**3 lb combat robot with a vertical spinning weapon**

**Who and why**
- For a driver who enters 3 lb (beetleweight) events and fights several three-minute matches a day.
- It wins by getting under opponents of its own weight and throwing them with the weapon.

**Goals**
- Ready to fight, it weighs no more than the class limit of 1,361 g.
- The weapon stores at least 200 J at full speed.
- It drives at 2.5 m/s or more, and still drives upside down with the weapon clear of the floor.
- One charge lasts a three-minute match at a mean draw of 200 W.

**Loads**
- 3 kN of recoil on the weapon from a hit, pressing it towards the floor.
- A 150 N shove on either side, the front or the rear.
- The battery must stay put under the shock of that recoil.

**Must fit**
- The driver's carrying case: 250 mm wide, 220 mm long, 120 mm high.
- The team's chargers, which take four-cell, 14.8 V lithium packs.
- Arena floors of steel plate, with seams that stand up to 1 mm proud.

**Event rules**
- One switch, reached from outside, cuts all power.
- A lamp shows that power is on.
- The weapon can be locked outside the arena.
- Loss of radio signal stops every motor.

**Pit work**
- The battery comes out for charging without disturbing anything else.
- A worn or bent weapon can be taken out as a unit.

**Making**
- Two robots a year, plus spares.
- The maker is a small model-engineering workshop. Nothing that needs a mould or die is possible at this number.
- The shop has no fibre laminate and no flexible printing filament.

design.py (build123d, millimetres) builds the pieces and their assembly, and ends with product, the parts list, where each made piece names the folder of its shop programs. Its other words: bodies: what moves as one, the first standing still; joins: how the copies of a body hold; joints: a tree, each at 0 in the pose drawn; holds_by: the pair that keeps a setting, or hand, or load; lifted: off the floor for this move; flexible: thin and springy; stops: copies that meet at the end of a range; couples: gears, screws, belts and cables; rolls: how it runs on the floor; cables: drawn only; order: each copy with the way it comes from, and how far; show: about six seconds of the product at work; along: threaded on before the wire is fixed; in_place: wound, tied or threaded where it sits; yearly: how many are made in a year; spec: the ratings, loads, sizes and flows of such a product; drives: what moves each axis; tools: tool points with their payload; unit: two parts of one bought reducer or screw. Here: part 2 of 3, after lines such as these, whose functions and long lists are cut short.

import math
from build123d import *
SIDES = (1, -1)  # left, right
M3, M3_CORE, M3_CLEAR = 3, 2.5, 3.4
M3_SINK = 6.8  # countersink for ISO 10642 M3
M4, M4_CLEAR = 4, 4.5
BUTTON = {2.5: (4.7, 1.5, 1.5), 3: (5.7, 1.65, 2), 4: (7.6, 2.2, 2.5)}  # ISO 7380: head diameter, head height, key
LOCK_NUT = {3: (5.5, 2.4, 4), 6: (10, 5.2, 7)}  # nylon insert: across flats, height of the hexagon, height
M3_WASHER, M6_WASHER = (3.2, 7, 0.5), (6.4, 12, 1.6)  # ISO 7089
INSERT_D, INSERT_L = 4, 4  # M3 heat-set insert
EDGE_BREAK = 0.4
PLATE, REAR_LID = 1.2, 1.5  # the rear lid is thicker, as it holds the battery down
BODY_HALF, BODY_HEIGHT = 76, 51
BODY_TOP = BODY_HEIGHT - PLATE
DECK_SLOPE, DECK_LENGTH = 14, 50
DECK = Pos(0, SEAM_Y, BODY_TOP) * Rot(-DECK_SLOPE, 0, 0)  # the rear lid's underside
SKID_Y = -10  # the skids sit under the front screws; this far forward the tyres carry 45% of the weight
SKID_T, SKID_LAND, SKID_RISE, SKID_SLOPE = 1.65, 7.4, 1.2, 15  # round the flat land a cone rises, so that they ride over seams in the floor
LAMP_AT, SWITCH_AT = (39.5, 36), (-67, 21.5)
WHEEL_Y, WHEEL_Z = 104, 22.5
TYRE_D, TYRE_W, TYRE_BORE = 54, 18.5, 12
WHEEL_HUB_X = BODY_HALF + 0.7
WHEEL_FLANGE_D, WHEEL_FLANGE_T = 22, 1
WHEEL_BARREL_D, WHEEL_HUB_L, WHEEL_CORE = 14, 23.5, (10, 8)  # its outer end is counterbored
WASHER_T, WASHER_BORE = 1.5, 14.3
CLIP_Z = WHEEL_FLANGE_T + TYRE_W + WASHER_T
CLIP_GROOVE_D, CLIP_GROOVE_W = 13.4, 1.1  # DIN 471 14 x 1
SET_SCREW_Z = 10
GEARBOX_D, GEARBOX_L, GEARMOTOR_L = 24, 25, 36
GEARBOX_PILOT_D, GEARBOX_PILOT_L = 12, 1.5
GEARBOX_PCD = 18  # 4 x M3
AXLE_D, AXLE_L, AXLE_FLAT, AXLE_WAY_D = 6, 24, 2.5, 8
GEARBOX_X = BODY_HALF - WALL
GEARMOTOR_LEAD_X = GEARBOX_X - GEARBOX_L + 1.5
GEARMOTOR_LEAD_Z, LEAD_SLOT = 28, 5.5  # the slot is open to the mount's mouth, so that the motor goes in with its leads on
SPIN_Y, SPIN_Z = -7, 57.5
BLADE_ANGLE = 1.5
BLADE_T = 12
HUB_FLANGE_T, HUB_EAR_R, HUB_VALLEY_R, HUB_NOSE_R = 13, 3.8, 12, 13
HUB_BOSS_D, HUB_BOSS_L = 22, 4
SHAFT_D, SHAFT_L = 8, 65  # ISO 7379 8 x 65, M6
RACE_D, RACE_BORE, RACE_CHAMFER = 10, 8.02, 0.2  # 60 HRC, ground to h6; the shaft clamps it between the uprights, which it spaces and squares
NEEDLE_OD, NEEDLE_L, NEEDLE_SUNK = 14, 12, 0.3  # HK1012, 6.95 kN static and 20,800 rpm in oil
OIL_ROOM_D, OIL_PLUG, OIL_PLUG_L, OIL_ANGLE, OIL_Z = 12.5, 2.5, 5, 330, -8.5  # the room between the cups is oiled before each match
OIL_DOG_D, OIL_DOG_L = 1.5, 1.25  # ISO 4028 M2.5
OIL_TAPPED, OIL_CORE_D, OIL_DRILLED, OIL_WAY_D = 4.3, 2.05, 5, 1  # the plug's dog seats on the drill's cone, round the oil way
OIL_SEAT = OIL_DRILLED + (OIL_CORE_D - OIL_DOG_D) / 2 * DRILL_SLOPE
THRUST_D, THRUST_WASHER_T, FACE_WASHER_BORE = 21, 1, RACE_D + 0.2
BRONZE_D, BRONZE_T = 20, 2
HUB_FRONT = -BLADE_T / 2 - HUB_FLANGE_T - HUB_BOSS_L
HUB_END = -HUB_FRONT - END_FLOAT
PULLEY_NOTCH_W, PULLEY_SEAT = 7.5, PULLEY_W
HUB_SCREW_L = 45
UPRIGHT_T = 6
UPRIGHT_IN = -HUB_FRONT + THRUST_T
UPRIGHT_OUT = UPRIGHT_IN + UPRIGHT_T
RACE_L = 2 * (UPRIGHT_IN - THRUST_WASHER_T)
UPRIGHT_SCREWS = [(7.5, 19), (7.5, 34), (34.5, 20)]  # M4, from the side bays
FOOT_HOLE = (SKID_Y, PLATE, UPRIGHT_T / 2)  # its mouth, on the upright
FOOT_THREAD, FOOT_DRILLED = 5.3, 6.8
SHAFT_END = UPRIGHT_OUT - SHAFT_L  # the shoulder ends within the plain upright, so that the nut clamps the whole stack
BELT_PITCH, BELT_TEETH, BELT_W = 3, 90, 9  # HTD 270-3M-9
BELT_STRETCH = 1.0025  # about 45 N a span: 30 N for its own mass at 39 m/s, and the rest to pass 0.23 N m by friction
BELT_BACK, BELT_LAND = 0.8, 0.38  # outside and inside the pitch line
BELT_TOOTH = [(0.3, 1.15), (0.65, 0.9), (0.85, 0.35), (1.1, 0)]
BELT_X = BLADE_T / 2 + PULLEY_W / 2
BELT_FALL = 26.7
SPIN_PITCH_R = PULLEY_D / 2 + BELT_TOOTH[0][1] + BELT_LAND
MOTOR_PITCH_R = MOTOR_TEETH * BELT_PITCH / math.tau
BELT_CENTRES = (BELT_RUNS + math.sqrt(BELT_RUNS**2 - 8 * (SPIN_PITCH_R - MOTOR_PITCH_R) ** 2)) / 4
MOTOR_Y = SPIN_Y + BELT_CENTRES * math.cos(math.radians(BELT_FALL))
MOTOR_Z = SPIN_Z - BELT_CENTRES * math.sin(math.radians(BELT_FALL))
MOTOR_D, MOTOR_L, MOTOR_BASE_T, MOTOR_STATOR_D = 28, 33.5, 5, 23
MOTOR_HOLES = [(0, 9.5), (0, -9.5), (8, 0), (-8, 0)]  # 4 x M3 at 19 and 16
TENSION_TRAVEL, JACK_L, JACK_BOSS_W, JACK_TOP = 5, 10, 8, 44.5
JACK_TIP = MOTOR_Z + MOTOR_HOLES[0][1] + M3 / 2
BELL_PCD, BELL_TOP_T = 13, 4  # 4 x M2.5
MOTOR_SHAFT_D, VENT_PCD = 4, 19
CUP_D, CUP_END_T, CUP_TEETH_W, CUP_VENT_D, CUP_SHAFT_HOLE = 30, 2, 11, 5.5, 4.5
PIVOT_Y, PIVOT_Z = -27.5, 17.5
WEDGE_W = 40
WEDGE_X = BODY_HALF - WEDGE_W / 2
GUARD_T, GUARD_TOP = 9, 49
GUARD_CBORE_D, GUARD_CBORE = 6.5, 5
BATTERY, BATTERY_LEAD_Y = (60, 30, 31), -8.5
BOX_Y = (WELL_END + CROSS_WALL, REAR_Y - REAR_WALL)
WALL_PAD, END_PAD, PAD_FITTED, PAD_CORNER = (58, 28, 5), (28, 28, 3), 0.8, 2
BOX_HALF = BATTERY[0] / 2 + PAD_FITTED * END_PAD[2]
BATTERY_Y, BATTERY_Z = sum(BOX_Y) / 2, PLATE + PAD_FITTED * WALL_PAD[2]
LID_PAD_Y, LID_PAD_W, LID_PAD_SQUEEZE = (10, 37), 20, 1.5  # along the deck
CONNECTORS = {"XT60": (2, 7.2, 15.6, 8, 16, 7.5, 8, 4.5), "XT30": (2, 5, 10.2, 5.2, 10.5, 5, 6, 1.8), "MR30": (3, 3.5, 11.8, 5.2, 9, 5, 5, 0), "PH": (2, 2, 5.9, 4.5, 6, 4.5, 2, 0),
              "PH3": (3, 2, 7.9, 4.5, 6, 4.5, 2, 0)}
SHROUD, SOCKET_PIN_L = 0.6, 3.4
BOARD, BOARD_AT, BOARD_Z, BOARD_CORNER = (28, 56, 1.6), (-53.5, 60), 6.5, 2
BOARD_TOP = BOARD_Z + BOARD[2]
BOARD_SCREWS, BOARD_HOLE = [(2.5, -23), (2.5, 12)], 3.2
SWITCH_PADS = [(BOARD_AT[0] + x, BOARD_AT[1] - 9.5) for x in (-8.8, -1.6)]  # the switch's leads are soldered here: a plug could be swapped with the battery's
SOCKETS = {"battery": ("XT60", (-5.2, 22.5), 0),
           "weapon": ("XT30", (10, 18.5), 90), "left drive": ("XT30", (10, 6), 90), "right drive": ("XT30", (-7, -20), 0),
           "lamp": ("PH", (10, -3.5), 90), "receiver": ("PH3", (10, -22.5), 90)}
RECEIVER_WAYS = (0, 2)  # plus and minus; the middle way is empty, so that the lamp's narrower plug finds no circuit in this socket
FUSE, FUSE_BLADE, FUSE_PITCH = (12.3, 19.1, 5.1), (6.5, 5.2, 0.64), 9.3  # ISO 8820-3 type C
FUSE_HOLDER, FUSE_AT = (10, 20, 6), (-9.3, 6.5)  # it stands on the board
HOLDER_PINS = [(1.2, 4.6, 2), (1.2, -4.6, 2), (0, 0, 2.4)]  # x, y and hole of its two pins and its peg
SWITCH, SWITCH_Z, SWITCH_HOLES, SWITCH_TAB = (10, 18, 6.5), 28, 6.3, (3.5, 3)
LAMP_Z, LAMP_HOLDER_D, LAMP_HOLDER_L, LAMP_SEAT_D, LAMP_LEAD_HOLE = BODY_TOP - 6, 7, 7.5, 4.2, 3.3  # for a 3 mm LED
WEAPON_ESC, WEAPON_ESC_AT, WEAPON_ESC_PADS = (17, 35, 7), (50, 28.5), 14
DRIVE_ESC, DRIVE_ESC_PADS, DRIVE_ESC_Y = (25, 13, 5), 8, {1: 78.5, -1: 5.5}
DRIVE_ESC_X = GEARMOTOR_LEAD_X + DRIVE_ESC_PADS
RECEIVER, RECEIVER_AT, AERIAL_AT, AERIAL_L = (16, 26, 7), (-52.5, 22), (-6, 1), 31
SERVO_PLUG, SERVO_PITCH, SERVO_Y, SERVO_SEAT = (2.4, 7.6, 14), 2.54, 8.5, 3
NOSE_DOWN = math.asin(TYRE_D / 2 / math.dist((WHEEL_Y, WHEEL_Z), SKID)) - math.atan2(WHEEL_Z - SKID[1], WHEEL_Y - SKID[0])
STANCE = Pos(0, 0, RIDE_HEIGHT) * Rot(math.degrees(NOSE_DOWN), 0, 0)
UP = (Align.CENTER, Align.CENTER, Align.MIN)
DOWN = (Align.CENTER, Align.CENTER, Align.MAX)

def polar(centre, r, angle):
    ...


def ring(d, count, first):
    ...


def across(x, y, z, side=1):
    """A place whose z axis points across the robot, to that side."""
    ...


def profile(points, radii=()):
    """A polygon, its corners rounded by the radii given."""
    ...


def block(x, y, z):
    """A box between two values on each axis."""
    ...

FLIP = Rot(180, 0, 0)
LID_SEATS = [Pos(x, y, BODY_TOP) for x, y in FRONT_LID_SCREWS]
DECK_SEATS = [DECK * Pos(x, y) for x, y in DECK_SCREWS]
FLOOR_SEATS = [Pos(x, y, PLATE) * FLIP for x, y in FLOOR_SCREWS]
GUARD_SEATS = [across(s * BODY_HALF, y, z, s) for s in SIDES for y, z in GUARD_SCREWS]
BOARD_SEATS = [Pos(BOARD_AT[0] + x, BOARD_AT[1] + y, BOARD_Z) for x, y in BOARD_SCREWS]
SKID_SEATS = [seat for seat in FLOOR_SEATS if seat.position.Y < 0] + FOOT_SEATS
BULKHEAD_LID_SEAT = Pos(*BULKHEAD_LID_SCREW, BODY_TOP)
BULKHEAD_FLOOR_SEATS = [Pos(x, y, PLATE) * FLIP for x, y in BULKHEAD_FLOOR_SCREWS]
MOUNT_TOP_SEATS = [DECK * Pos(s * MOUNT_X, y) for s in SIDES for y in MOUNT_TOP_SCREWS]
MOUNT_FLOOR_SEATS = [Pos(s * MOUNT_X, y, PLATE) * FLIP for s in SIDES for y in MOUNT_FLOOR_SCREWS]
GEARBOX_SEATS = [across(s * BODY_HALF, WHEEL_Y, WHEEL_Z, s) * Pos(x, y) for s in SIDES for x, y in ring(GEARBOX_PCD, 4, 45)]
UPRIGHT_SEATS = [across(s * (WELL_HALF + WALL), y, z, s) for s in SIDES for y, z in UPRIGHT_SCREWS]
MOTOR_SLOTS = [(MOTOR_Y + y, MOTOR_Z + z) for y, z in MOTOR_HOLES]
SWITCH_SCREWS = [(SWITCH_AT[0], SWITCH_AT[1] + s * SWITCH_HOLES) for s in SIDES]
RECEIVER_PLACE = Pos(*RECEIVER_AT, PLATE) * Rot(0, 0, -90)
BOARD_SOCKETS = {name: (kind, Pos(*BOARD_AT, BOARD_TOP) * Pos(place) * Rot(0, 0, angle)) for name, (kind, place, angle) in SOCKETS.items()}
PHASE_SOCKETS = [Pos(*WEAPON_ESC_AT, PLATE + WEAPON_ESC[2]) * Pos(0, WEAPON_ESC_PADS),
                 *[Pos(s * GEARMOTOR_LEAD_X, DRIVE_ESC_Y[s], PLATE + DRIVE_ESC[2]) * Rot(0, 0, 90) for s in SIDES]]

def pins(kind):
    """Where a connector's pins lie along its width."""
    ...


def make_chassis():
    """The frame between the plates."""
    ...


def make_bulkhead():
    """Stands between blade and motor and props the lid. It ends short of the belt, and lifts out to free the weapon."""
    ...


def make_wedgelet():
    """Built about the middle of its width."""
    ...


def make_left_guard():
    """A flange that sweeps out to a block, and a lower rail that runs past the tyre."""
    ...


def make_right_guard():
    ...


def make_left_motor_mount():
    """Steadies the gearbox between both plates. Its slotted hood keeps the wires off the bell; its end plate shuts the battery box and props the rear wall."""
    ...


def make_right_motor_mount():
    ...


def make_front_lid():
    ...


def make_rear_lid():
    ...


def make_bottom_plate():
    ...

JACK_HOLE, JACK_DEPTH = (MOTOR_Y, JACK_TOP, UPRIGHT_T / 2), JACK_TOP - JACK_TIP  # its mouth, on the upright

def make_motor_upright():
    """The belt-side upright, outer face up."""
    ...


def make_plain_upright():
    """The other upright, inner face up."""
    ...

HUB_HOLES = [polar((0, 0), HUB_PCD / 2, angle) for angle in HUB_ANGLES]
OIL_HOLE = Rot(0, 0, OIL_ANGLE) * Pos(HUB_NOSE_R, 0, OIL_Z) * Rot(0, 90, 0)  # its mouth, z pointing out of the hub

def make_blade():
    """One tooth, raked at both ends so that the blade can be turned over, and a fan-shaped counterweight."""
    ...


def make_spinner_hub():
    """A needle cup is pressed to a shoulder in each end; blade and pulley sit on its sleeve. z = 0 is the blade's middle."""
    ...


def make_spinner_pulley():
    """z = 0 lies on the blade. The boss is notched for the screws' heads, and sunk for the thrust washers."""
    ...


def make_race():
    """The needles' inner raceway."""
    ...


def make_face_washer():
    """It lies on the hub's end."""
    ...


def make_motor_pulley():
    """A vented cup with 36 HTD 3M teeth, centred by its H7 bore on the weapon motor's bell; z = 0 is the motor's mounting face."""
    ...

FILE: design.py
# ---------------------------------------------------------------- wheels, skids, board, pads

def make_wheel_hub():
    with BuildPart() as hub:
        Cylinder(WHEEL_FLANGE_D / 2, WHEEL_FLANGE_T, align=UP)
        Cylinder(WHEEL_BARREL_D / 2, WHEEL_HUB_L, align=UP)
        chamfer(hub.edges().group_by(Axis.Z)[-1], EDGE_BREAK)
        with BuildSketch(Plane.XY.offset(CLIP_Z)):
            Circle(WHEEL_BARREL_D)
            Circle(CLIP_GROOVE_D / 2, mode=Mode.SUBTRACT)
        extrude(amount=CLIP_GROOVE_W, mode=Mode.SUBTRACT)
        with Locations(FLIP):
            CounterSinkHole(AXLE_D / 2, AXLE_D / 2 + EDGE_BREAK, counter_sink_angle=90)
        with Locations((0, 0, WHEEL_HUB_L)):
            Cylinder(WHEEL_CORE[0] / 2, WHEEL_CORE[1], align=DOWN, mode=Mode.SUBTRACT)
        with Locations(Pos(0, 0, SET_SCREW_Z) * Rot(-90, 0, 0)):
            Cylinder(M4 / 2, WHEEL_BARREL_D, align=UP, mode=Mode.SUBTRACT)
    return hub.part


def make_hub_washer():
    with BuildPart() as washer:
        Cylinder(WHEEL_FLANGE_D / 2, WASHER_T, align=UP)
        Hole(WASHER_BORE / 2)
    return washer.part


def make_skid():
    """z = 0 lies on the bottom plate. The screw's head is flush with the land."""
    land, sink = SKID_LAND / 2, M3_SINK / 2
    edge = land + SKID_RISE / math.tan(math.radians(SKID_SLOPE))
    with BuildPart() as skid:
        with BuildSketch(Plane.XZ):
            add(profile([(sink - SKID_T, 0), (edge, 0), (edge, SKID_T - SKID_RISE), (land, SKID_T), (sink, SKID_T)]))
        revolve(axis=Axis.Z)
    return skid.part


def make_power_board():
    with BuildPart() as board:
        with BuildSketch():
            RectangleRounded(*BOARD[:2], BOARD_CORNER)
            with Locations(*BOARD_SCREWS):
                Circle(BOARD_HOLE / 2, mode=Mode.SUBTRACT)
            for kind, place, angle in SOCKETS.values():
                if CONNECTORS[kind][-1]:
                    with Locations(*[polar(place, x, angle) for x in pins(kind)]):
                        Circle(CONNECTORS[kind][-1] / 2, mode=Mode.SUBTRACT)
            for x, y, d in HOLDER_PINS:
                with Locations(Pos(FUSE_AT) * Pos(x, y)):
                    Circle(d / 2, mode=Mode.SUBTRACT)
        extrude(amount=BOARD[2])
    return board.part


def make_battery_pad():
    """A wedge under the rear lid that holds the pack down; x runs along the deck, and y = 0 lies on the lid."""
    slope, gap = math.radians(DECK_SLOPE), BODY_TOP - BATTERY_Z - BATTERY[2] + LID_PAD_SQUEEZE
    with BuildPart() as pad:
        with BuildSketch():
            add(profile([*[(x, x * math.tan(slope) - gap / math.cos(slope)) for x in LID_PAD_Y], *[(x, 0) for x in LID_PAD_Y[::-1]]]))
        extrude(amount=LID_PAD_W, dir=(0, 0, 1))
    return pad.part


def flat_pad(length, width, thickness):
    with BuildPart() as pad:
        with BuildSketch():
            RectangleRounded(length, width, PAD_CORNER)
        extrude(amount=thickness)
    return pad.part


def make_wall_pad():
    """Under the pack, before it and behind it."""
    return flat_pad(*WALL_PAD)


def make_end_pad():
    return flat_pad(*END_PAD)


# ---------------------------------------------------------------- bought units

def make_belt():
    """The spinner's axis is at the origin, the motor's on +x."""
    r1, r2 = SPIN_PITCH_R, MOTOR_PITCH_R
    lean = math.asin((r1 - r2) / BELT_CENTRES)
    wrap, run = r2 * (math.pi / 2 - lean), BELT_CENTRES * math.cos(lean)

    def point(s, h):  # s along the pitch line from the motor's far side, h outside it
        side, s = math.copysign(1, s), abs(s)
        if s < wrap:
            x, y = polar((BELT_CENTRES, 0), r2 + h, math.degrees(s / r2))
        elif s < wrap + run:
            x, y = polar(polar((BELT_CENTRES, 0), r2 + h, 90 - math.degrees(lean)), s - wrap, 180 - math.degrees(lean))
        else:
            x, y = polar((0, 0), r1 + h, 90 + math.degrees((s - wrap - run) / r1 - lean))
        return x, side * y

    tooth = [(-u, depth) for u, depth in BELT_TOOTH[::-1]] + BELT_TOOTH
    with BuildPart() as belt:
        with BuildSketch():
            with BuildLine():
                for s in SIDES:
                    Line(point(s * wrap, BELT_BACK), point(s * (wrap + run), BELT_BACK))
                ThreePointArc(point(wrap, BELT_BACK), point(0, BELT_BACK), point(-wrap, BELT_BACK))
                ThreePointArc(point(wrap + run, BELT_BACK), (-r1 - BELT_BACK, 0), point(-wrap - run, BELT_BACK))
            make_face()
            Polygon(*[point((k - BELT_TEETH // 2) * BELT_PITCH * BELT_STRETCH + u, -BELT_LAND - depth) for k in range(BELT_TEETH) for u, depth in tooth], align=None, mode=Mode.SUBTRACT)
        extrude(amount=BELT_W / 2, both=True)
    return belt.part


def make_motor_base():
    with BuildPart() as base:
        Cylinder(MOTOR_D / 2, MOTOR_BASE_T, align=UP)
        chamfer(base.edges().group_by(Axis.Z)[0], 1)
        Cylinder(5, MOTOR_L - BELL_TOP_T - 0.5, align=UP)  # the bearing tube
        Hole(MOTOR_SHAFT_D / 2 + 0.05)
        with Locations(*MOTOR_HOLES):
            Hole(1.5)  # M3
    return base.part


def make_motor_windings():
    with BuildPart() as windings:
        with Locations((0, 0, (MOTOR_BASE_T + MOTOR_L - BELL_TOP_T) / 2)):
            Cylinder(MOTOR_STATOR_D / 2, 15)
            Cylinder(MOTOR_STATOR_D / 2 - 1, 21)
            Cylinder(5, 21, mode=Mode.SUBTRACT)
            with PolarLocations(MOTOR_STATOR_D / 2, 12):
                Box(6, 1, 21, mode=Mode.SUBTRACT)
    return windings.part


def make_motor_bell():
    with BuildPart() as bell:
        with Locations((0, 0, MOTOR_L)):
            Cylinder(MOTOR_D / 2 - 0.02, MOTOR_L - MOTOR_BASE_T - 0.5, align=DOWN)
        chamfer(bell.edges().group_by(Axis.Z)[-1], 0.6)
        Cylinder(MOTOR_STATOR_D / 2 + 0.25, MOTOR_L - BELL_TOP_T, align=UP, mode=Mode.SUBTRACT)
        with Locations(*ring(BELL_PCD, 4, 0)):
            Hole(1.25)  # M2.5
        with Locations(*ring(VENT_PCD, 4, 45)):
            Hole(2)  # vents
        with Locations((0, 0, 0.5)):
            Cylinder(MOTOR_SHAFT_D / 2, MOTOR_L + 1.5, align=UP)
    return bell.part


def make_gearmotor_case():
    """Gearbox and stator; the mounting face is z = 0."""
    with BuildPart() as case:
        Cylinder(GEARBOX_D / 2, GEARBOX_L, align=DOWN)
        chamfer(case.edges().filter_by(GeomType.CIRCLE), EDGE_BREAK)
        Cylinder(GEARBOX_PILOT_D / 2, GEARBOX_PILOT_L, align=UP)
        Cylinder(4, GEARMOTOR_L - 2, align=DOWN)
        with Locations((0, 0, -GEARBOX_L - 2)):
            Cylinder(10, 6, align=DOWN)
        Hole(1.55)
        with Locations((0, 0, GEARBOX_PILOT_L)):
            Cylinder(AXLE_D / 2 + 0.05, 10.6, align=DOWN, mode=Mode.SUBTRACT)
        with Locations(*ring(GEARBOX_PCD, 4, 45)):
            Cylinder(1.5, 5, align=DOWN, mode=Mode.SUBTRACT)  # M3
    return case.part


def make_gearmotor_rotor():
    with BuildPart() as rotor:
        with Locations((0, 0, -GEARMOTOR_L)):
            Cylinder(GEARBOX_D / 2 - 0.25, GEARMOTOR_L - GEARBOX_L - 0.5, align=UP)
            with Locations((0, 0, 1.5)):
                Cylinder(10.25, GEARMOTOR_L - GEARBOX_L, align=UP, mode=Mode.SUBTRACT)
            Cylinder(1.5, GEARMOTOR_L - 9.5, align=UP)
        with Locations(*ring(14, 5, 0)):
            Hole(2)
    return rotor.part


def make_gearmotor_shaft():
    with BuildPart() as shaft:
        with Locations((0, 0, AXLE_L)):
            Cylinder(AXLE_D / 2 - 0.01, AXLE_L + 9, align=DOWN)
        chamfer(shaft.edges().group_by(Axis.Z)[-1], EDGE_BREAK)
        add(block((-AXLE_D, AXLE_D), (AXLE_FLAT, AXLE_D), (AXLE_L - 17, AXLE_L)), mode=Mode.SUBTRACT)
    return shaft.part


def make_tyre():
    with BuildPart() as tyre:
        Cylinder(TYRE_D / 2, TYRE_W, align=UP)
        fillet(tyre.edges().filter_by(GeomType.CIRCLE), 0.8)
        Hole(TYRE_BORE / 2)
    return tyre.part


def make_circlip():
    inner = CLIP_GROOVE_D / 2
    with BuildPart() as clip:
        with BuildSketch():
            with Locations((0, 0.4)):
                Circle(inner + 1.7)
            with Locations((0, -4)):
                Rectangle(10, inner, align=(Align.CENTER, Align.MAX))
            Circle(inner + 3.5, mode=Mode.INTERSECT)
            Circle(inner, mode=Mode.SUBTRACT)
            Rectangle(3.3, 2 * inner, align=(Align.CENTER, Align.MAX), mode=Mode.SUBTRACT)
            with Locations((3.3, -7.8), (-3.3, -7.8)):
                Circle(0.85, mode=Mode.SUBTRACT)
        extrude(amount=1)
    return clip.part


def make_shaft():
    """z = 0 is the shoulder's end."""
    with BuildPart() as shaft:
        with Locations((0, 0, SHAFT_L)):
            Cylinder(6.5, 5.5, align=UP)
        chamfer(shaft.edges().group_by(Axis.Z)[-1], 0.5)
        with BuildSketch(Plane.XY.offset(SHAFT_L + 5.5)):
            RegularPolygon(2, 6, major_radius=False)
        extrude(amount=-3.3, mode=Mode.SUBTRACT)
        Cylinder(SHAFT_D / 2 - 0.01, SHAFT_L, align=UP)
        chamfer(shaft.edges().group_by(Axis.Z)[0], 0.25)
        Cylinder(2.3, 2.6, align=DOWN)
        with Locations((0, 0, -2.6)):
            Cylinder(3, 8.4, align=DOWN)  # M6
        chamfer(shaft.edges().group_by(Axis.Z)[0], 0.6)
    return shaft.part


def make_needle_cup():
    with BuildPart() as cup:
        Cylinder(NEEDLE_OD / 2, NEEDLE_L)
        fillet(cup.edges().filter_by(GeomType.CIRCLE), 0.4)
        Cylinder(NEEDLE_OD / 2 - 0.5, NEEDLE_L - 1, mode=Mode.SUBTRACT)
        Hole(RACE_D / 2 + 0.3)
    return cup.part


def make_needle_rollers():
    middle = RACE_D / 2 + 0.75
    with BuildPart() as rollers:
        Cylinder(middle + 0.4, NEEDLE_L - 1.2)
        Hole(middle - 0.3)
        with PolarLocations(middle, 18):
            Cylinder(0.74, NEEDLE_L - 2.2)
    return rollers.part


def make_battery():
    with BuildPart() as battery:
        Box(*BATTERY, align=UP)
        fillet(battery.edges(), 2)
        with Locations((2 - BATTERY[0] / 2, BATTERY_LEAD_Y, BATTERY[2] + 1)):
            Box(6, 8, 6, align=(Align.MIN, Align.CENTER, Align.CENTER))  # where the leads leave the wrap
    return battery.part


def keyed(width, thickness):
    """A connector's section: two cut corners key it."""
    w, h, cut = width / 2, thickness / 2, thickness / 4
    return profile([(-w, -h), (w - cut, -h), (w, cut - h), (w, h - cut), (w - cut, h), (-w, h)])


def make_socket(kind):
    """It stands on z = 0."""
    _, _, width, thickness, height, depth, _, hole = CONNECTORS[kind]
    with BuildPart() as socket:
        extrude(keyed(width, thickness), amount=height, dir=(0, 0, 1))
        extrude(Pos(0, 0, height) * keyed(width - 2 * SHROUD, thickness - 2 * SHROUD), amount=depth + 0.5, dir=(0, 0, -1), mode=Mode.SUBTRACT)
        if hole:
            with Locations(*[(x, 0) for x in pins(kind)]):
                Cylinder(hole / 2 - 0.1, SOCKET_PIN_L, align=DOWN)
    return socket.part


def make_plug(kind):
    """z = 0 is the foot of its socket."""
    _, _, width, thickness, height, depth, grip, _ = CONNECTORS[kind]
    with BuildPart() as plug:
        extrude(Pos(0, 0, height) * keyed(width, thickness), amount=grip, dir=(0, 0, 1))
        extrude(Pos(0, 0, height) * keyed(width - 2 * SHROUD, thickness - 2 * SHROUD), amount=depth, dir=(0, 0, -1))
    return plug.part


def make_fuse_holder():
    """The mouth is at x = 0; its contacts grip the blades."""
    with BuildPart() as holder:
        Box(*FUSE_HOLDER, align=(Align.MIN, Align.CENTER, Align.CENTER))
        fillet(holder.edges().filter_by(Axis.X), 1.5)
        with Locations(*[(0, s * FUSE_PITCH / 2) for s in SIDES]):
            Box(FUSE_BLADE[0] + 1, FUSE_BLADE[1] + 0.4, FUSE_BLADE[2] - 0.04, align=(Align.MIN, Align.CENTER, Align.CENTER), mode=Mode.SUBTRACT)
        for x, y, d in HOLDER_PINS:
            with Locations(across(FUSE_HOLDER[0], y, x)):
                Cylinder(d / 2 - 0.1, SOCKET_PIN_L, align=UP)
    return holder.part


def make_fuse():
    with BuildPart() as fuse:
        Box(*FUSE, align=(Align.MAX, Align.CENTER, Align.CENTER))
        chamfer(fuse.edges().filter_by(Axis.X), 0.6)
        with Locations(*[(0, s * FUSE_PITCH / 2) for s in SIDES]):
            Box(*FUSE_BLADE, align=(Align.MIN, Align.CENTER, Align.CENTER))
    return fuse.part


def make_switch_body():
    with BuildPart() as body:
        Box(*SWITCH[:2], 4.5, align=UP)
        Box(SWITCH[0], 7.5, SWITCH[2], align=UP)
        with Locations((0, 0, SWITCH[2])):
            Cylinder(2, SWITCH[2] - 1.5, align=DOWN, mode=Mode.SUBTRACT)  # M4
        with Locations(*[(0, s * SWITCH_HOLES) for s in SIDES]):
            Hole(1.2)
        with Locations(*[(SWITCH[0] / 2, s * SWITCH_TAB[0], SWITCH_TAB[1]) for s in SIDES]):
            Box(4, 3, 0.8)  # solder tabs
    return body.part


def make_switch_screw():
    """Run down, it bridges the two contacts."""
    with BuildPart() as screw:
        Cylinder(2, 9, align=UP)
        with BuildSketch(Plane.XY.offset(9)):
            RegularPolygon(1, 6, major_radius=False)
        extrude(amount=-2.5, mode=Mode.SUBTRACT)
    return screw.part


def make_lamp():
    with BuildPart() as lamp:
        Cylinder(1.5, 5.2, align=UP)
        fillet(lamp.edges().group_by(Axis.Z)[-1], 1.4)
        Cylinder(1.9, 1, align=UP)
        with Locations((0, 1.25), (0, -1.25)):
            Box(0.5, 0.5, 4, align=DOWN)
    return lamp.part


def make_weapon_controller():
    with BuildPart() as controller:
        Box(*WEAPON_ESC, align=UP)
        fillet(controller.edges().filter_by(Axis.Y), 1.5)
        with Locations(Pos(0, -WEAPON_ESC[1] / 2 - 3, 4.5) * Rot(0, 90, 0)):
            Cylinder(4, 13)  # capacitor
    return controller.part


def make_drive_controller():
    with BuildPart() as controller:
        Box(*DRIVE_ESC, align=UP)
        fillet(controller.edges().filter_by(Axis.X), 0.6)
    return controller.part


SERVO_XS = [(1.5 - k) * SERVO_PITCH for k in range(4)]  # weapon, left drive, right drive, supply


def make_receiver():
    with BuildPart() as receiver:
        Box(*RECEIVER, align=UP)
        fillet(receiver.edges().filter_by(Axis.Z), 1.5)
        with Locations(*[(x, SERVO_Y, SERVO_SEAT) for x in SERVO_XS]):
            Box(SERVO_PLUG[0], SERVO_PLUG[1] - 0.04, SERVO_PLUG[2], align=UP, mode=Mode.SUBTRACT)
        with Locations(AERIAL_AT):
            Cylinder(0.6, AERIAL_L, align=UP)
    return receiver.part


def make_servo_plug():
    with BuildPart() as plug:
        Box(*SERVO_PLUG, align=UP)
    return plug.part


# ---------------------------------------------------------------- fasteners

def make_button_screw(d, length):
    head, k, key = BUTTON[d]
    with BuildPart() as screw:
        with BuildSketch(Plane.XZ):
            with BuildLine():
                Polyline((0.2 * head, k), (0, k), (0, -length), (0.38 * d, -length), (d / 2, 0.12 * d - length), (d / 2, 0), (head / 2, 0), (head / 2, 0.15 * k))
                RadiusArc((0.2 * head, k), (head / 2, 0.15 * k), 0.55 * head)
            make_face()
        revolve(axis=Axis.Z)
        with BuildSketch(Plane.XY.offset(k)):
            RegularPolygon(key / 2, 6, major_radius=False)
        extrude(amount=-0.65 * k, mode=Mode.SUBTRACT)
    return screw.part


def make_cap_screw(length):
    """ISO 4762 M3."""
    with BuildPart() as screw:
        Cylinder(2.75, 3, align=UP)
        Cylinder(1.5, length, align=DOWN)
        chamfer(screw.edges().group_by(Axis.Z)[0] + screw.edges().group_by(Axis.Z)[-1], 0.3)
        with BuildSketch(Plane.XY.offset(3)):
            RegularPolygon(1.25, 6, major_radius=False)
        extrude(amount=-1.6, mode=Mode.SUBTRACT)
    return screw.part


def make_countersunk_screw(length):
    """ISO 10642 M3."""
    with BuildPart() as screw:
        Cone(1.5, 3.36, 1.86, align=DOWN)
        Cylinder(1.5, length, align=DOWN)
        chamfer(screw.edges().group_by(Axis.Z)[0], 0.3)
        with BuildSketch():
            RegularPolygon(1, 6, major_radius=False)
        extrude(amount=-1.3, mode=Mode.SUBTRACT)
    return screw.part


def make_set_screw(d, length):
    """ISO 4026."""
    with BuildPart() as screw:
        Cylinder(d / 2, length, align=DOWN)
        chamfer(screw.edges().group_by(Axis.Z)[0], d / 8)
        with BuildSketch():
            RegularPolygon(d / 4, 6, major_radius=False)
        extrude(amount=-2, mode=Mode.SUBTRACT)
    return screw.part


def make_oil_plug():
    """ISO 4028: a set screw with a dog point."""
    with BuildPart() as plug:
        add(make_set_screw(OIL_PLUG, OIL_PLUG_L - OIL_DOG_L))
        with Locations((0, 0, -OIL_PLUG_L)):
            Cylinder(OIL_DOG_D / 2, OIL_DOG_L, align=UP)
    return plug.part


def make_tapping_screw():
    with BuildPart() as screw:
        Cylinder(2, 1.6, align=UP)
        fillet(screw.edges().group_by(Axis.Z)[-1], 0.7)
        Cylinder(1.1, 9.5, align=DOWN)
        chamfer(screw.edges().group_by(Axis.Z)[0], 0.8)
        with Locations((0, 0, 1.6)):
            Box(2, 0.5, 2, mode=Mode.SUBTRACT)
            Box(0.5, 2, 2, mode=Mode.SUBTRACT)
    return screw.part


def hexagon(flats, height):
    """A chamfered hexagon, standing on z = 0."""
    corner, bevel = 0.58 * flats, 0.06 * flats
    with BuildPart(mode=Mode.PRIVATE) as prism:
        with BuildSketch(Plane.XZ):
            add(profile([(0, 0), (0.48 * flats, 0), (corner, bevel), (corner, height - bevel), (0.48 * flats, height), (0, height)]))
        revolve(axis=Axis.Z)
        with BuildSketch():
            RegularPolygon(flats / 2, 6, major_radius=False)
        extrude(amount=height, mode=Mode.INTERSECT)
    return prism.part


def make_pivot_bolt():
    """ISO 4017 M6 x 45."""
    with BuildPart() as bolt:
        add(hexagon(10, 4))
        Cylinder(3, 45, align=DOWN)
        chamfer(bolt.edges().group_by(Axis.Z)[0], 0.6)
    return bolt.part


def make_nut():
    """ISO 4032 M6."""
    with BuildPart() as nut:
        add(hexagon(10, 5.2))
        Hole(3)
    return nut.part


def make_lock_nut(d):
    flats, hexagon_height, height = LOCK_NUT[d]
    with BuildPart() as nut:
        add(hexagon(flats, hexagon_height))
        Cylinder(0.47 * flats, height, align=UP)
        fillet(nut.edges().group_by(Axis.Z)[-1], d / 6)
        Hole(d / 2)
    return nut.part


def make_washer(bore, d, thickness):
    with BuildPart() as washer:
        Cylinder(d / 2, thickness, align=UP)
        Hole(bore / 2)
    return washer.part


def make_insert():
    with BuildPart() as insert:
        Cylinder(INSERT_D / 2, INSERT_L, align=DOWN)
        Hole(1.5)
    return insert.part


# ---------------------------------------------------------------- from the body's frame to the floor's

def at(x, y, z):
    return tuple((STANCE * Pos(x, y, z)).position)


def way(x, y, z):
    return tuple(Vector(x, y, z).rotate(Axis.X, math.degrees(NOSE_DOWN)))


def wire(d, colour, *corners):
    """A lead along these corners, bent at four diameters."""
    points = [Vector(at(*c)) for c in corners]
    ways = [(b - a).normalized() for a, b in zip(points, points[1:])]
    through = [(points[0], ways[0])]
    for corner, before, after in zip(points[1:], ways, ways[1:]):
        reach = 4 * d * math.tan(math.radians(before.get_angle(after)) / 2)
        through += [(corner - before * reach, before), (corner + after * reach, after)]
    through.append((points[-1], ways[-1]))
    return {"d": d, "finish": f"{colour} silicone", "through": [["frame", tuple(p), tuple(v)] for p, v in through]}

def copies(name, first, last):
    return [f"{name}-{k}" for k in range(first, last + 1)]


def tapped(d, pitch, points, z0, z1):
    return [{"male": False, "d": d, "pitch": pitch, "from": [x, y, z0], "to": [x, y, z1]} for x, y in points]


def sockets(kind):
    return [STANCE * place for k, place in BOARD_SOCKETS.values() if k == kind]


if __name__ == "__main__":
    insert, plate_screw, nut = make_insert(), make_button_screw(3, 5), make_nut()
    hub_screw, lock_nut, upright_screw, bell_screw = make_cap_screw(HUB_SCREW_L), make_lock_nut(3), make_button_screw(4, 10), make_button_screw(2.5, 5)
    guard_screw, motor_screw = make_cap_screw(8), make_cap_screw(10)
    gearbox_screw, washer = make_countersunk_screw(8), make_washer(*M3_WASHER)
    wall_pad = make_wall_pad()

    flank = STANCE * Plane.YZ.location  # x, y and z run to the rear, up and to the left
    spinner = flank * Pos(SPIN_Y, SPIN_Z) * Rot(0, 0, -BLADE_ANGLE)
    motor = flank * Pos(MOTOR_Y, MOTOR_Z, UPRIGHT_IN) * FLIP
    bell = motor * Rot(0, 0, BELT_FALL)
    gearmotors = [STANCE * across(s * GEARBOX_X, WHEEL_Y, WHEEL_Z, s) for s in SIDES]
    wheels = [STANCE * across(s * WHEEL_HUB_X, WHEEL_Y, WHEEL_Z, s) for s in SIDES]
    needles = [spinner * Pos(0, 0, z) for z in (HUB_END - NEEDLE_SUNK - NEEDLE_L / 2, HUB_FRONT + NEEDLE_SUNK + NEEDLE_L / 2)]
    thrusts = [spinner * Pos(0, 0, HUB_END), spinner * Pos(0, 0, HUB_FRONT) * FLIP]  # z runs outward from the hub
    box = STANCE * Pos(0, 0, BATTERY_Z + BATTERY[2] / 2)
    fuse = STANCE * Pos(*BOARD_AT, BOARD_TOP) * Pos(*FUSE_AT, FUSE_HOLDER[0]) * Rot(0, 90, 0)
    receiver = STANCE * RECEIVER_PLACE

    assembly = Compound(children=[
        STANCE * make_chassis(),  # Chassis-1
        STANCE * make_bottom_plate(),  # Bottom plate-1
        STANCE * Pos(0, 0, BODY_TOP) * make_front_lid(),  # Front lid-1
        STANCE * DECK * make_rear_lid(),  # Rear lid-1
        STANCE * make_left_guard(),  # Left guard-1
        STANCE * make_right_guard(),  # Right guard-1
        *[STANCE * seat * insert for seat in LID_SEATS + DECK_SEATS + FLOOR_SEATS + GUARD_SEATS + BOARD_SEATS],  # Insert
        *[STANCE * seat * insert for seat in [BULKHEAD_LID_SEAT, *BULKHEAD_FLOOR_SEATS]],  # Insert
        *[STANCE * seat * insert for seat in MOUNT_TOP_SEATS + MOUNT_FLOOR_SEATS],  # Insert
        *[STANCE * seat * Pos(0, 0, PLATE) * plate_screw for seat in [*LID_SEATS, BULKHEAD_LID_SEAT]],  # Plate screw
        *[STANCE * seat * Pos(0, 0, REAR_LID) * plate_screw for seat in [*DECK_SEATS, *MOUNT_TOP_SEATS]],  # Plate screw
        *[STANCE * seat * Pos(0, 0, PLATE) * plate_screw for seat in [*[seat for seat in FLOOR_SEATS if seat.position.Y > 0], *BULKHEAD_FLOOR_SEATS, *MOUNT_FLOOR_SEATS]],  # Plate screw
        *[STANCE * seat * Pos(0, 0, PLATE) * make_skid() for seat in SKID_SEATS],  # Skid
        *[STANCE * seat * Pos(0, 0, PLATE + SKID_T) * gearbox_screw for seat in SKID_SEATS],  # Skid screw
        *[STANCE * seat * Pos(0, 0, BOARD[2]) * plate_screw for seat in BOARD_SEATS],  # Plate screw
        *[STANCE * seat * Pos(0, 0, GUARD_T - GUARD_CBORE) * guard_screw for seat in GUARD_SEATS],  # Guard screw

        flank * Pos(0, 0, UPRIGHT_IN) * make_motor_upright(),  # Motor upright-1
        flank * Pos(0, 0, -UPRIGHT_OUT) * make_plain_upright(),  # Plain upright-1
        STANCE * make_bulkhead(),  # Bulkhead-1
        *[STANCE * seat * upright_screw for seat in UPRIGHT_SEATS],  # Upright screw
        spinner * Pos(0, 0, SHAFT_END) * make_shaft(),  # Shaft-1
        spinner * make_race(),  # Race-1
        spinner * Pos(0, 0, -UPRIGHT_OUT) * FLIP * make_washer(*M6_WASHER),  # Shaft washer-1
        spinner * Pos(0, 0, -UPRIGHT_OUT - M6_WASHER[2]) * FLIP * make_lock_nut(6),  # Shaft nut-1
        spinner * Pos(0, 0, -BLADE_T / 2) * make_blade(),  # Blade-1
        spinner * make_spinner_hub(),  # Spinner hub-1
        spinner * OIL_HOLE * Pos(0, 0, OIL_PLUG_L - OIL_SEAT) * make_oil_plug(),  # Oil plug-1
        spinner * Pos(0, 0, BLADE_T / 2) * make_spinner_pulley(),  # Spinner pulley-1
        *[spinner * Pos(x, y, BLADE_T / 2 + PULLEY_SEAT) * washer for x, y in HUB_HOLES],  # Pulley washer
        *[spinner * Pos(x, y, BLADE_T / 2 + PULLEY_SEAT + M3_WASHER[2]) * hub_screw for x, y in HUB_HOLES],  # Hub screw
        *[spinner * Pos(x, y, HUB_FRONT + HUB_BOSS_L) * FLIP * lock_nut for x, y in HUB_HOLES],  # Hub nut
        *[place * make_needle_cup() for place in needles],  # Needle cup
        *[place * make_needle_rollers() for place in needles],  # Needle rollers
        *[place * make_face_washer() for place in thrusts],  # Face washer
        *[place * Pos(0, 0, THRUST_WASHER_T) * make_washer(RACE_D + 0.1, BRONZE_D, BRONZE_T) for place in thrusts],  # Bronze washer
        *[spinner * Pos(0, 0, z) * make_washer(SHAFT_D + 0.06, THRUST_D, THRUST_WASHER_T) for z in (RACE_L / 2, -UPRIGHT_IN)],  # Thrust washer
        flank * Pos(SPIN_Y, SPIN_Z, BELT_X) * Rot(0, 0, -BELT_FALL) * make_belt(),  # Belt-1
        motor * make_motor_base(),  # Weapon motor base-1
        motor * make_motor_windings(),  # Weapon motor windings-1
        bell * make_motor_bell(),  # Weapon motor bell-1
        bell * make_motor_pulley(),  # Motor pulley-1
        *[bell * Pos(x, y, MOTOR_L + CUP_END_T) * bell_screw for x, y in ring(BELL_PCD, 4, 0)],  # Bell screw
        *[flank * Pos(y, z, UPRIGHT_OUT) * washer for y, z in MOTOR_SLOTS],  # Motor washer
        *[flank * Pos(y, z, UPRIGHT_OUT + M3_WASHER[2]) * motor_screw for y, z in MOTOR_SLOTS],  # Motor screw
        STANCE * Pos(UPRIGHT_IN + UPRIGHT_T / 2, MOTOR_Y, JACK_TIP + JACK_L) * make_set_screw(M3, JACK_L),  # Jack screw-1

        *[STANCE * Pos(s * WEDGE_X, 0, 0) * make_wedgelet() for s in SIDES],  # Wedgelet
        *[STANCE * across(s * (BODY_HALF - WEDGE_W), PIVOT_Y, PIVOT_Z, -s) * make_pivot_bolt() for s in SIDES],  # Pivot bolt
        *[STANCE * across(s * BODY_HALF, PIVOT_Y, PIVOT_Z, s) * nut for s in SIDES],  # Pivot nut

        *[place * make_gearmotor_case() for place in gearmotors],  # Gearmotor case
        *[place * make_gearmotor_rotor() for place in gearmotors],  # Gearmotor rotor
        *[place * make_gearmotor_shaft() for place in gearmotors],  # Gearmotor shaft
        *[STANCE * seat * gearbox_screw for seat in GEARBOX_SEATS],  # Gearbox screw
        STANCE * make_left_motor_mount(),  # Left motor mount-1
        STANCE * make_right_motor_mount(),  # Right motor mount-1
        *[place * make_wheel_hub() for place in wheels],  # Wheel hub
        *[place * Pos(0, AXLE_FLAT + 4, SET_SCREW_Z) * Rot(-90, 0, 0) * make_set_screw(M4, 4) for place in wheels],  # Set screw
        *[place * Pos(0, 0, WHEEL_FLANGE_T) * make_tyre() for place in wheels],  # Tyre
        *[place * Pos(0, 0, CLIP_Z - WASHER_T) * make_hub_washer() for place in wheels],  # Hub washer
        *[place * Pos(0, 0, CLIP_Z) * make_circlip() for place in wheels],  # Circlip

        STANCE * Pos(0, BATTERY_Y, BATTERY_Z) * make_battery(),  # Battery-1
        *[STANCE * DECK * Plane.YZ.offset(x).location * make_battery_pad() for x in (0, -LID_PAD_W)],  # Battery pad
        STANCE * Pos(0, BATTERY_Y, PLATE) * wall_pad,  # Wall pad-1
        box * Pos(0, BOX_Y[0]) * Rot(-90, 0, 0) * wall_pad,  # Wall pad-2
        box * Pos(0, BOX_Y[1]) * Rot(90, 0, 0) * wall_pad,  # Wall pad-3
        *[box * across(s * BOX_HALF, BATTERY_Y, 0, -s) * make_end_pad() for s in SIDES],  # End pad
        sockets("XT60")[0] * make_socket("XT60"),  # Main socket-1
        sockets("XT60")[0] * make_plug("XT60"),  # Battery plug-1
        *[place * make_socket("XT30") for place in sockets("XT30")],  # Supply socket
        *[place * make_plug("XT30") for place in sockets("XT30")],  # Supply plug
        sockets("PH")[0] * make_socket("PH"),  # Small socket-1
        sockets("PH")[0] * make_plug("PH"),  # Small plug-1
        sockets("PH3")[0] * make_socket("PH3"),  # Receiver socket-1
        sockets("PH3")[0] * make_plug("PH3"),  # Receiver plug-1
        *[STANCE * place * make_socket("MR30") for place in PHASE_SOCKETS],  # Phase socket
        *[STANCE * place * make_plug("MR30") for place in PHASE_SOCKETS],  # Phase plug
        fuse * make_fuse_holder(),  # Fuse holder-1
        fuse * make_fuse(),  # Fuse-1
        STANCE * Pos(*SWITCH_AT, SWITCH_Z) * make_switch_body(),  # Switch body-1
        STANCE * Pos(*SWITCH_AT, SWITCH_Z + 1.5) * make_switch_screw(),  # Switch contact-1
        *[STANCE * Pos(x, y, SWITCH_Z + 4.5) * make_tapping_screw() for x, y in SWITCH_SCREWS],  # Switch screw
        STANCE * Pos(*BOARD_AT, BOARD_Z) * make_power_board(),  # Power board-1
        STANCE * Pos(*LAMP_AT, LAMP_Z) * make_lamp(),  # Power lamp-1
        STANCE * Pos(*WEAPON_ESC_AT, PLATE) * make_weapon_controller(),  # Weapon controller-1
        *[STANCE * Pos(s * DRIVE_ESC_X, DRIVE_ESC_Y[s], PLATE) * make_drive_controller() for s in SIDES],  # Drive controller
        receiver * make_receiver(),  # Receiver-1
        *[receiver * Pos(x, SERVO_Y, SERVO_SEAT) * make_servo_plug() for x in SERVO_XS],  # Servo plug
    ])

# Supply rails
#   14.8 V: 4S 850 mAh pack, 75 C (64 A) -> XT60 plug -> power board, with its 40 A fuse -> soldered leads to the screw switch and back; 16 AWG.
#           Fuse and switch lie in the plus lead. The switch is the stop: backed off two turns through the lid, it cuts every drive.
#           All drives together take 51 A for the seconds of a spin-up, which the fuse bears, and 14 A on average.
#           The pack has no protection circuit of its own: the fuse opens on a short, the controllers cut off at 3.2 V a cell,
#           and it is taken out for charging, with only the rear lid off. Its balance lead is left off
#   5 V, 0.1 A: regulator on the power board -> three-way JST PH plug -> receiver.
# Loads
#   Weapon motor: 45 A controller, limited to 31 A, fed by 16 AWG from an XT30 plug; three 16 AWG phase leads with an MR30 plug, 25 A rms each; signal from channel 3.
#   Each gearmotor: 20 A controller, limited to 10 A, fed by 20 AWG from an XT30 plug; three 22 AWG phase leads with an MR30 plug; signal from channel 1 or 2.
#   Power lamp, 10 mA: resistor on the power board; two 26 AWG leads with a two-way JST PH plug.
#   There are no brakes, encoders or sensors. Without a radio signal the controllers stop all motors.
# Every lead is soldered on the bench and plugged in from above, but the switch's two are soldered at both ends.
MAIN, DRIVE, PHASE, THIN, SIGNAL = 2.4, 1.7, 1.3, 1.0, 1.2
COLOURS, PHASE_COLOURS = ("red", "black"), ("blue", "yellow", "white")
# y and z of each wire in the trough
LANES = {"weapon": [(77, 40.2), (79.6, 40.2)], "left drive": [(77.3, 43), (79.5, 43)], "lamp": [(75.3, 43.8), (75.3, 42.6)], "signal": [(77.3, 45.4), (79.5, 45.4)]}
ARCH_Z, PHASE_Z = 45, 47  # the heights at which the main leads and the weapon motor's leads pass under the lids
WEAPON_RUN_X, SIGNAL_RUN_X = 58.4, 62.5  # where the weapon controller's leads run forward in the left bay
RIGHT_RUN_X, RIGHT_RUN_Z, RIGHT_SIGNAL_Z, RECEIVER_RUN_Z = -55, 32, 18, 23  # the runs forward in the right bay
LAMP_DIP_Z = 34.8  # the lamp's leads dip to come up into its holder


def terminal(kind, place, k, z=None):
    """Where lead k leaves a plug, or the point above it at a height."""
    height, _, grip = CONNECTORS[kind][4:7]
    x, y, top = (place * Pos(pins(kind)[k], 0, height + grip)).position
    return x, y, z or top


def plugged(name, k, z=None):
    return terminal(*BOARD_SOCKETS[name], k, z)


def servo(k, z=PLATE + SERVO_SEAT + SERVO_PLUG[2], pin=0):
    x, y, _ = (RECEIVER_PLACE * Pos(SERVO_XS[k], SERVO_Y + pin)).position
    return x, y, z


def drop(x, y, high, low):
    return (x, y, high), (x, y, low)


def through_trough(name, k, x0, x1):
    return [(x, *LANES[name][k]) for x in (x0, x1)]


def harness():
    column = BOARD_AT[0] + SOCKETS["weapon"][1][0]  # the row of sockets whose leads cross the robot
    weapon_x, weapon_y, weapon_top = WEAPON_ESC_AT[0], WEAPON_ESC_AT[1] - WEAPON_ESC_PADS, PLATE + WEAPON_ESC[2]
    drive_x, signal_x, drive_top = DRIVE_ESC_X + DRIVE_ESC_PADS, DRIVE_ESC_X + DRIVE_ESC[0] / 2 - 1.5, PLATE + DRIVE_ESC[2]
    signal_z, battery_z = LANES["signal"][0][1], BATTERY_Z + BATTERY[2] + 2
    leads = [
        wire(SIGNAL, "orange", servo(0), servo(0, signal_z + 1.5), (column + 1, 50, signal_z + 1.5), *through_trough("signal", 0, column + 1, SIGNAL_RUN_X), (SIGNAL_RUN_X, 24, signal_z),
             *drop(weapon_x, weapon_y - 1, signal_z, weapon_top)),
        wire(SIGNAL, "orange", servo(1), servo(1, signal_z), *through_trough("signal", 1, column - 2, signal_x), (signal_x, DRIVE_ESC_Y[1], drive_top)),
        wire(SIGNAL, "orange", servo(2), servo(2, 23.5), (-50, 22, 23.5), (-60, 20, RIGHT_SIGNAL_Z), (-signal_x, 16, RIGHT_SIGNAL_Z),
             *drop(-signal_x, DRIVE_ESC_Y[-1], RIGHT_SIGNAL_Z, drive_top)),
    ]
    for k, (colour, s) in enumerate(zip(COLOURS, (-1, 1))):
        battery_y, weapon_lane, lamp_y = BATTERY_Y + BATTERY_LEAD_Y - 2 * s, WEAPON_RUN_X + 1.4 * s, LAMP_AT[1] - 1.25 * s
        lamp_z, receiver_z = LAMP_DIP_Z - 0.6 * s, RECEIVER_RUN_Z + 0.7 * s
        leads += [
            wire(MAIN, colour, (2 - BATTERY[0] / 2, battery_y, battery_z), (-BOX_HALF - 0.6, battery_y, battery_z), plugged("battery", k, ARCH_Z), plugged("battery", k)),
            wire(MAIN, "red", (*SWITCH_PADS[k], BOARD_TOP), (*SWITCH_PADS[k], ARCH_Z), *drop(SWITCH_AT[0] + SWITCH[0] / 2 + 2, SWITCH_AT[1] - s * SWITCH_TAB[0], ARCH_Z, SWITCH_Z + SWITCH_TAB[1])),
            wire(MAIN, colour, plugged("weapon", k), *through_trough("weapon", k, column, weapon_lane), (weapon_lane, 32, LANES["weapon"][k][1]), *drop(weapon_x + 5 * s, weapon_y, LANES["weapon"][k][1], weapon_top)),
            wire(DRIVE, colour, plugged("left drive", k), plugged("left drive", k, 28), *through_trough("left drive", k, column, drive_x), (drive_x, DRIVE_ESC_Y[1] + 4 * s, drive_top)),
            wire(DRIVE, colour, plugged("right drive", k), plugged("right drive", k, RIGHT_RUN_Z), *[(RIGHT_RUN_X + s, y, RIGHT_RUN_Z) for y in (28, 10 - 4 * s)],
                 *drop(-drive_x, DRIVE_ESC_Y[-1] - 4 * s, 14, drive_top)),
            wire(THIN, colour, plugged("lamp", k), plugged("lamp", k, LANES["lamp"][k][1]), *through_trough("lamp", k, column, LAMP_AT[0]),
                 (LAMP_AT[0], 58 + s, LANES["lamp"][k][1]), (LAMP_AT[0], 48 + s, lamp_z), *drop(LAMP_AT[0], lamp_y, lamp_z, LAMP_Z - 4)),
            wire(THIN, colour, plugged("receiver", RECEIVER_WAYS[k]), plugged("receiver", RECEIVER_WAYS[k], receiver_z), servo(3, receiver_z, 1.25 * s), servo(3, pin=1.25 * s)),
        ]
    for k, colour in enumerate(PHASE_COLOURS):
        base_x, off = UPRIGHT_IN - MOTOR_BASE_T / 2, 5.9 + 2.6 * k
        x, y, _ = terminal("MR30", PHASE_SOCKETS[0], k)
        leads.append(wire(MAIN, colour, (base_x, MOTOR_Y + off, MOTOR_Z + math.sqrt(MOTOR_D**2 / 4 - off**2)), (base_x, MOTOR_Y + off, PHASE_Z), (x, MOTOR_Y + off, PHASE_Z),
                          (x, y, PHASE_Z), terminal("MR30", PHASE_SOCKETS[0], k)))
        for s, place in zip(SIDES, PHASE_SOCKETS[1:]):
            z = GEARMOTOR_LEAD_Z + 1.6 * (1 - k)
            leads.append(wire(PHASE, colour, terminal("MR30", place, k), terminal("MR30", place, k, z), (s * GEARMOTOR_LEAD_X, WHEEL_Y - math.sqrt(GEARBOX_D**2 / 4 - (z - WHEEL_Z) ** 2), z)))
    return leads


LEFT, RIGHT, ABOVE, BELOW, AHEAD = way(1, 0, 0), way(-1, 0, 0), way(0, 0, 1), way(0, 0, -1), way(0, -1, 0)
OVER_DECK = way(0, math.sin(math.radians(DECK_SLOPE)), math.cos(math.radians(DECK_SLOPE)))


def put(names, direction, travel):
    return {"put": [names] if isinstance(names, str) else names, "from": direction, "travel": travel}


def drive_steps(k, side, name):
    """A gearmotor goes in with its mount, and is screwed to the side wall."""
    outward = way(side, 0, 0)
    return [
        {"group": f"{name} mount", "steps": [{"put": [f"{name} motor mount-1"]}, put(copies("Insert", 30 + 2 * k, 31 + 2 * k), OVER_DECK, 8), put(copies("Insert", 34 + 2 * k, 35 + 2 * k), BELOW, 8),
                                             put([f"Gearmotor case-{k}", f"Gearmotor rotor-{k}", f"Gearmotor shaft-{k}"], outward, 35)]},
        {"put": [f"@{name} mount"], "path": [way(-30 * side, 0, 0), way(0, 0, 60)]},
        put(copies("Gearbox screw", 4 * k - 3, 4 * k), outward, 12),
    ]


def outside_steps(k, side, name):
    """Wheel, guard and wedgelet of one side."""
    outward = way(side, 0, 0)
    return [
        put(f"Wheel hub-{k}", outward, 25), put(f"Set screw-{k}", way(0, 1, 0), 8), put(f"Tyre-{k}", outward, 25), put(f"Hub washer-{k}", outward, 8), put(f"Circlip-{k}", outward, 5),
        put(f"{name} guard-1", outward, 30), put(copies("Guard screw", 4 * k - 3, 4 * k), outward, 16),
        put(f"Wedgelet-{k}", AHEAD, 35), {"put": [f"Pivot bolt-{k}"], "path": [way(-50 * side, 0, 0), way(0, -10, -4), way(0, -30, 0)]}, put(f"Pivot nut-{k}", outward, 10),
    ]


NYLON = {"material": "PA12", "finish": "#232427 plastic"}
ARMOUR = {"material": "aluminium 7075-T6", "finish": "#353535 anodised"}
FOAM = {"material": "foam", "finish": "dark grey foam"}
UPRIGHT = {"material": "aluminium 7075-T6", "finish": "#3a3a39 anodised"}
UPRIGHT_THREADS = [*tapped(M4, 0.7, UPRIGHT_SCREWS, 0, UPRIGHT_T), {"male": False, "d": M3, "pitch": 0.5, "from": FOOT_HOLE, "to": (SKID_Y, PLATE + FOOT_THREAD, UPRIGHT_T / 2)}]
JACK_THREAD = {"male": False, "d": M3, "pitch": 0.5, "from": JACK_HOLE, "to": (MOTOR_Y, JACK_TIP, UPRIGHT_T / 2)}
OIL_THREAD = {"male": False, "d": OIL_PLUG, "pitch": 0.45, "from": tuple(OIL_HOLE.position), "to": (*polar((0, 0), HUB_NOSE_R - OIL_TAPPED, OIL_ANGLE), OIL_Z)}
BLUE = {"material": "aluminium 6061-T6", "finish": "#5a6aa0 anodised"}
WEAPON_MOTOR = "brushless outrunner motor 2315, 1480 KV, 820 W, shaft 4"  # its rating at 22.2 V; here it takes 460 W at most
GEARMOTOR = "brushless planetary gearbox motor 24 mm, 27:1, 2100 KV, 14.8 V 10 A, shaft 6"
NEEDLE = "drawn cup needle bearing HK1012, 10 x 14 x 12"
XT60, XT30, MR30, PH = "XT60 connector, 60 A", "XT30U connector, 20 A, 40 A peak", "MR30 connector, 3 ways, 30 A", "JST PH connector, 2 ways, 2 A"
PH3 = "JST PH connector, 3 ways, 2 A"
YELLOW, WHITE = {"material": "PA6", "finish": "yellow plastic"}, {"material": "PA6", "finish": "white plastic"}
SCREW_SWITCH = "screw-operated power switch 25 V 40 A, 65 A for 10 s"
NAMES = ((1, 1, "Left"), (2, -1, "Right"))
CONTROLLERS = ["Weapon controller-1", *copies("Drive controller", 1, 2)]
ON_BOARD = ["Main socket-1", *copies("Supply socket", 1, 3), "Small socket-1", "Receiver socket-1", "Fuse holder-1"]
BOARD_PLUGS = ["Battery plug-1", *copies("Supply plug", 1, 3), "Small plug-1", "Receiver plug-1", "Fuse-1"]

product = {
    "name": "3 lb combat robot with a vertical spinner",
    "yearly": 2,
    "pieces": {
        "Chassis": {"folder": "chassis", **NYLON},
        "Bulkhead": {"folder": "bulkhead", **NYLON},
        "Left guard": {"folder": "left_guard", **NYLON},
        "Right guard": {"folder": "right_guard", **NYLON},
        "Left motor mount": {"folder": "left_motor_mount", **NYLON},
        "Right motor mount": {"folder": "right_motor_mount", **NYLON},
        "Wedgelet": {"folder": "wedgelet", "material": "PA12", "finish": "#353737 plastic"},
        "Front lid": {"folder": "front_lid", **ARMOUR},
        "Rear lid": {"folder": "rear_lid", **ARMOUR},
        "Bottom plate": {"folder": "bottom_plate", **ARMOUR},
        "Motor upright": {"folder": "motor_upright", **UPRIGHT, "threads": [*UPRIGHT_THREADS, JACK_THREAD]},
        "Plain upright": {"folder": "plain_upright", **UPRIGHT, "threads": UPRIGHT_THREADS},
        "Blade": {"folder": "blade", "material": "wear steel 450 HB", "finish": "#8a8672 steel"},
        "Spinner hub": {"folder": "spinner_hub", "material": "aluminium 7075-T6", "finish": "black anodised", "threads": [OIL_THREAD]},
        "Spinner pulley": {"folder": "spinner_pulley", "material": "PA6", "finish": "black plastic"},
        "Race": {"folder": "race", "material": "bearing steel 100Cr6", "finish": "bright steel"},
        "Face washer": {"folder": "face_washer", "material": "spring steel", "finish": "bright steel"},
        "Motor pulley": {"folder": "motor_pulley", "material": "aluminium 6061-T6", "finish": "aluminium"},
        "Wheel hub": {"folder": "wheel_hub", **BLUE, "threads": [{"male": False, "d": 4, "pitch": 0.7, "from": [0, WHEEL_BARREL_D / 2, SET_SCREW_Z], "to": [0, AXLE_FLAT, SET_SCREW_Z]}]},
        "Hub washer": {"folder": "hub_washer", **BLUE},
        "Skid": {"folder": "skid", "material": "PA6", "finish": "black plastic"},
        "Power board": {"folder": "power_board", "material": "FR4", "finish": "green plastic"},
        "Battery pad": {"folder": "battery_pad", **FOAM},
        "Wall pad": {"folder": "wall_pad", **FOAM},
        "End pad": {"folder": "end_pad", **FOAM},

        "Weapon motor base": {"bought": WEAPON_MOTOR, "material": "aluminium", "finish": "black anodised", "grams": 13, "threads": tapped(3, 0.5, MOTOR_HOLES, 0, MOTOR_BASE_T)},
        "Weapon motor windings": {"bought": WEAPON_MOTOR, "material": "copper on silicon steel", "finish": "copper", "grams": 34},
        "Weapon motor bell": {"bought": WEAPON_MOTOR, "material": "aluminium and steel", "finish": "grey anodised", "grams": 28, "threads": tapped(2.5, 0.45, ring(BELL_PCD, 4, 0), MOTOR_L, MOTOR_L - BELL_TOP_T)},
        "Gearmotor case": {"bought": GEARMOTOR, "material": "steel and aluminium", "finish": "steel", "grams": 50, "threads": tapped(3, 0.5, ring(GEARBOX_PCD, 4, 45), 0, -5)},
        "Gearmotor rotor": {"bought": GEARMOTOR, "material": "aluminium and steel", "finish": "black anodised", "grams": 8},
        "Gearmotor shaft": {"bought": GEARMOTOR, "material": "alloy steel", "finish": "steel", "grams": 8},
        "Belt": {"bought": "timing belt round-tooth 3 mm, 9 wide, endless, 270 long, 90 teeth", "material": "rubber", "finish": "black rubber", "grams": 5.3, "flexible": True},
        "Tyre": {"bought": "foam tyre 54 x 19, bore 12", "material": "foam", "finish": "#1e1d1b rubber", "grams": 7},
        "Shaft": {"bought": f"shoulder screw {SHAFT_D} x {SHAFT_L}, M6, ISO 7379, 12.9", "material": "alloy steel 12.9", "finish": "blackened steel", "grams": 33,
                  "threads": [{"male": True, "d": 6, "pitch": 1, "from": [0, 0, -2.6], "to": [0, 0, -11]}]},
        "Needle cup": {"bought": NEEDLE, "material": "case-hardened sheet steel", "finish": "bright steel", "grams": 2.65},
        "Needle rollers": {"bought": NEEDLE, "material": "bearing steel 100Cr6", "finish": "bright steel", "grams": 2.15},
        "Bronze washer": {"bought": "plain thrust washer 10 x 20 x 2, oil-impregnated sintered bronze", "material": "sintered bronze", "finish": "#4a4032 bronze", "grams": 3.1},
        "Thrust washer": {"bought": "thrust bearing washer AS0821, 8 x 21 x 1", "material": "bearing steel 100Cr6", "finish": "bright steel", "grams": 2.3},
        "Circlip": {"bought": "shaft circlip DIN 471 14 x 1, groove 13.4 x 1.1", "material": "spring steel", "finish": "blackened spring steel", "grams": 0.65, "flexible": True},
        "Battery": {"bought": "lithium polymer battery pack 4S 14.8 V 850 mAh 75 C, 60 x 30 x 31", "material": "plastic", "finish": "silver plastic", "grams": 100},
        "Main socket": {"bought": f"{XT60}, board half", **YELLOW, "grams": 3.4},
        "Battery plug": {"bought": f"{XT60}, lead half", **YELLOW, "grams": 3.3},
        "Supply socket": {"bought": f"{XT30}, board half", **YELLOW, "grams": 0.9},
        "Supply plug": {"bought": f"{XT30}, lead half", **YELLOW, "grams": 0.9},
        "Phase socket": {"bought": f"{MR30}, board half", **YELLOW, "grams": 1.1},
        "Phase plug": {"bought": f"{MR30}, lead half", **YELLOW, "grams": 1.1},
        "Small socket": {"bought": f"{PH}, board half", **WHITE, "grams": 0.15},
        "Small plug": {"bought": f"{PH}, lead half", **WHITE, "grams": 0.15},
        "Receiver socket": {"bought": f"{PH3}, board half", **WHITE, "grams": 0.2},
        "Receiver plug": {"bought": f"{PH3}, lead half", **WHITE, "grams": 0.2},
        "Fuse holder": {"bought": "board-mounted holder for a blade fuse, 32 V 40 A", "material": "PA6", "finish": "black plastic", "grams": 3},
        "Fuse": {"bought": "blade fuse 32 V 40 A, ISO 8820-3 type C", "material": "PA6", "finish": "orange plastic", "grams": 1.4},
        "Switch body": {"bought": SCREW_SWITCH, "material": "PA6", "finish": "white plastic", "grams": 1.6, "threads": tapped(4, 0.7, [(0, 0)], SWITCH[2], 1.5)},
        "Switch contact": {"bought": SCREW_SWITCH, "material": "copper", "finish": "copper", "grams": 0.8, "threads": [{"male": True, "d": 4, "pitch": 0.7, "from": [0, 0, 0], "to": [0, 0, 9]}]},
        "Power lamp": {"bought": "LED 3", "finish": "red plastic"},
        "Weapon controller": {"bought": "brushless speed controller 45 A, 3 to 6 cells, sleeved", "material": "plastic", "finish": "black plastic", "grams": 12},
        "Drive controller": {"bought": "reversing brushless speed controller 20 A, 2 to 4 cells, sleeved", "material": "plastic", "finish": "blue plastic", "grams": 4},
        "Receiver": {"bought": "radio receiver 2.4 GHz, 4 channels with failsafe, 5 V 50 mA", "material": "ABS", "finish": "black plastic", "grams": 4},
        "Servo plug": {"bought": "servo plug, 3 ways, 2.54 pitch", "material": "PA6", "finish": "black plastic", "grams": 0.3},

        "Insert": {"bought": "INSERT M3x4"},
        "Plate screw": {"bought": "ISO7380 M3x5", "finish": "bright steel"},
        "Guard screw": {"bought": "ISO4762 M3x8", "finish": "blackened steel"},
        "Motor screw": {"bought": "ISO4762 M3x10", "finish": "blackened steel"},
        "Gearbox screw": {"bought": "ISO10642 M3x8", "finish": "blackened steel"},
        "Skid screw": {"bought": "ISO10642 M3x8", "finish": "blackened steel"},
        "Upright screw": {"bought": "ISO7380 M4x10", "finish": "blackened steel"},
        "Bell screw": {"bought": "ISO7380 M2.5x5", "finish": "blackened steel"},
        "Hub screw": {"bought": f"ISO4762 M3x{HUB_SCREW_L}", "finish": "blackened steel"},
        "Pulley washer": {"bought": "ISO7089 M3", "finish": "blackened steel"},
        "Motor washer": {"bought": "ISO7089 M3", "finish": "blackened steel"},
        "Shaft washer": {"bought": "ISO7089 M6", "finish": "zinc steel"},
        "Hub nut": {"bought": "ISO10511 M3", "finish": "zinc steel"},
        "Shaft nut": {"bought": "ISO7040 M6", "finish": "zinc steel"},
        "Pivot bolt": {"bought": "ISO4017 M6x45", "finish": "zinc steel"},
        "Pivot nut": {"bought": "ISO4032 M6", "finish": "zinc steel"},
        "Set screw": {"bought": "ISO4026 M4x4"},
        "Jack screw": {"bought": f"ISO4026 M3x{JACK_L}"},
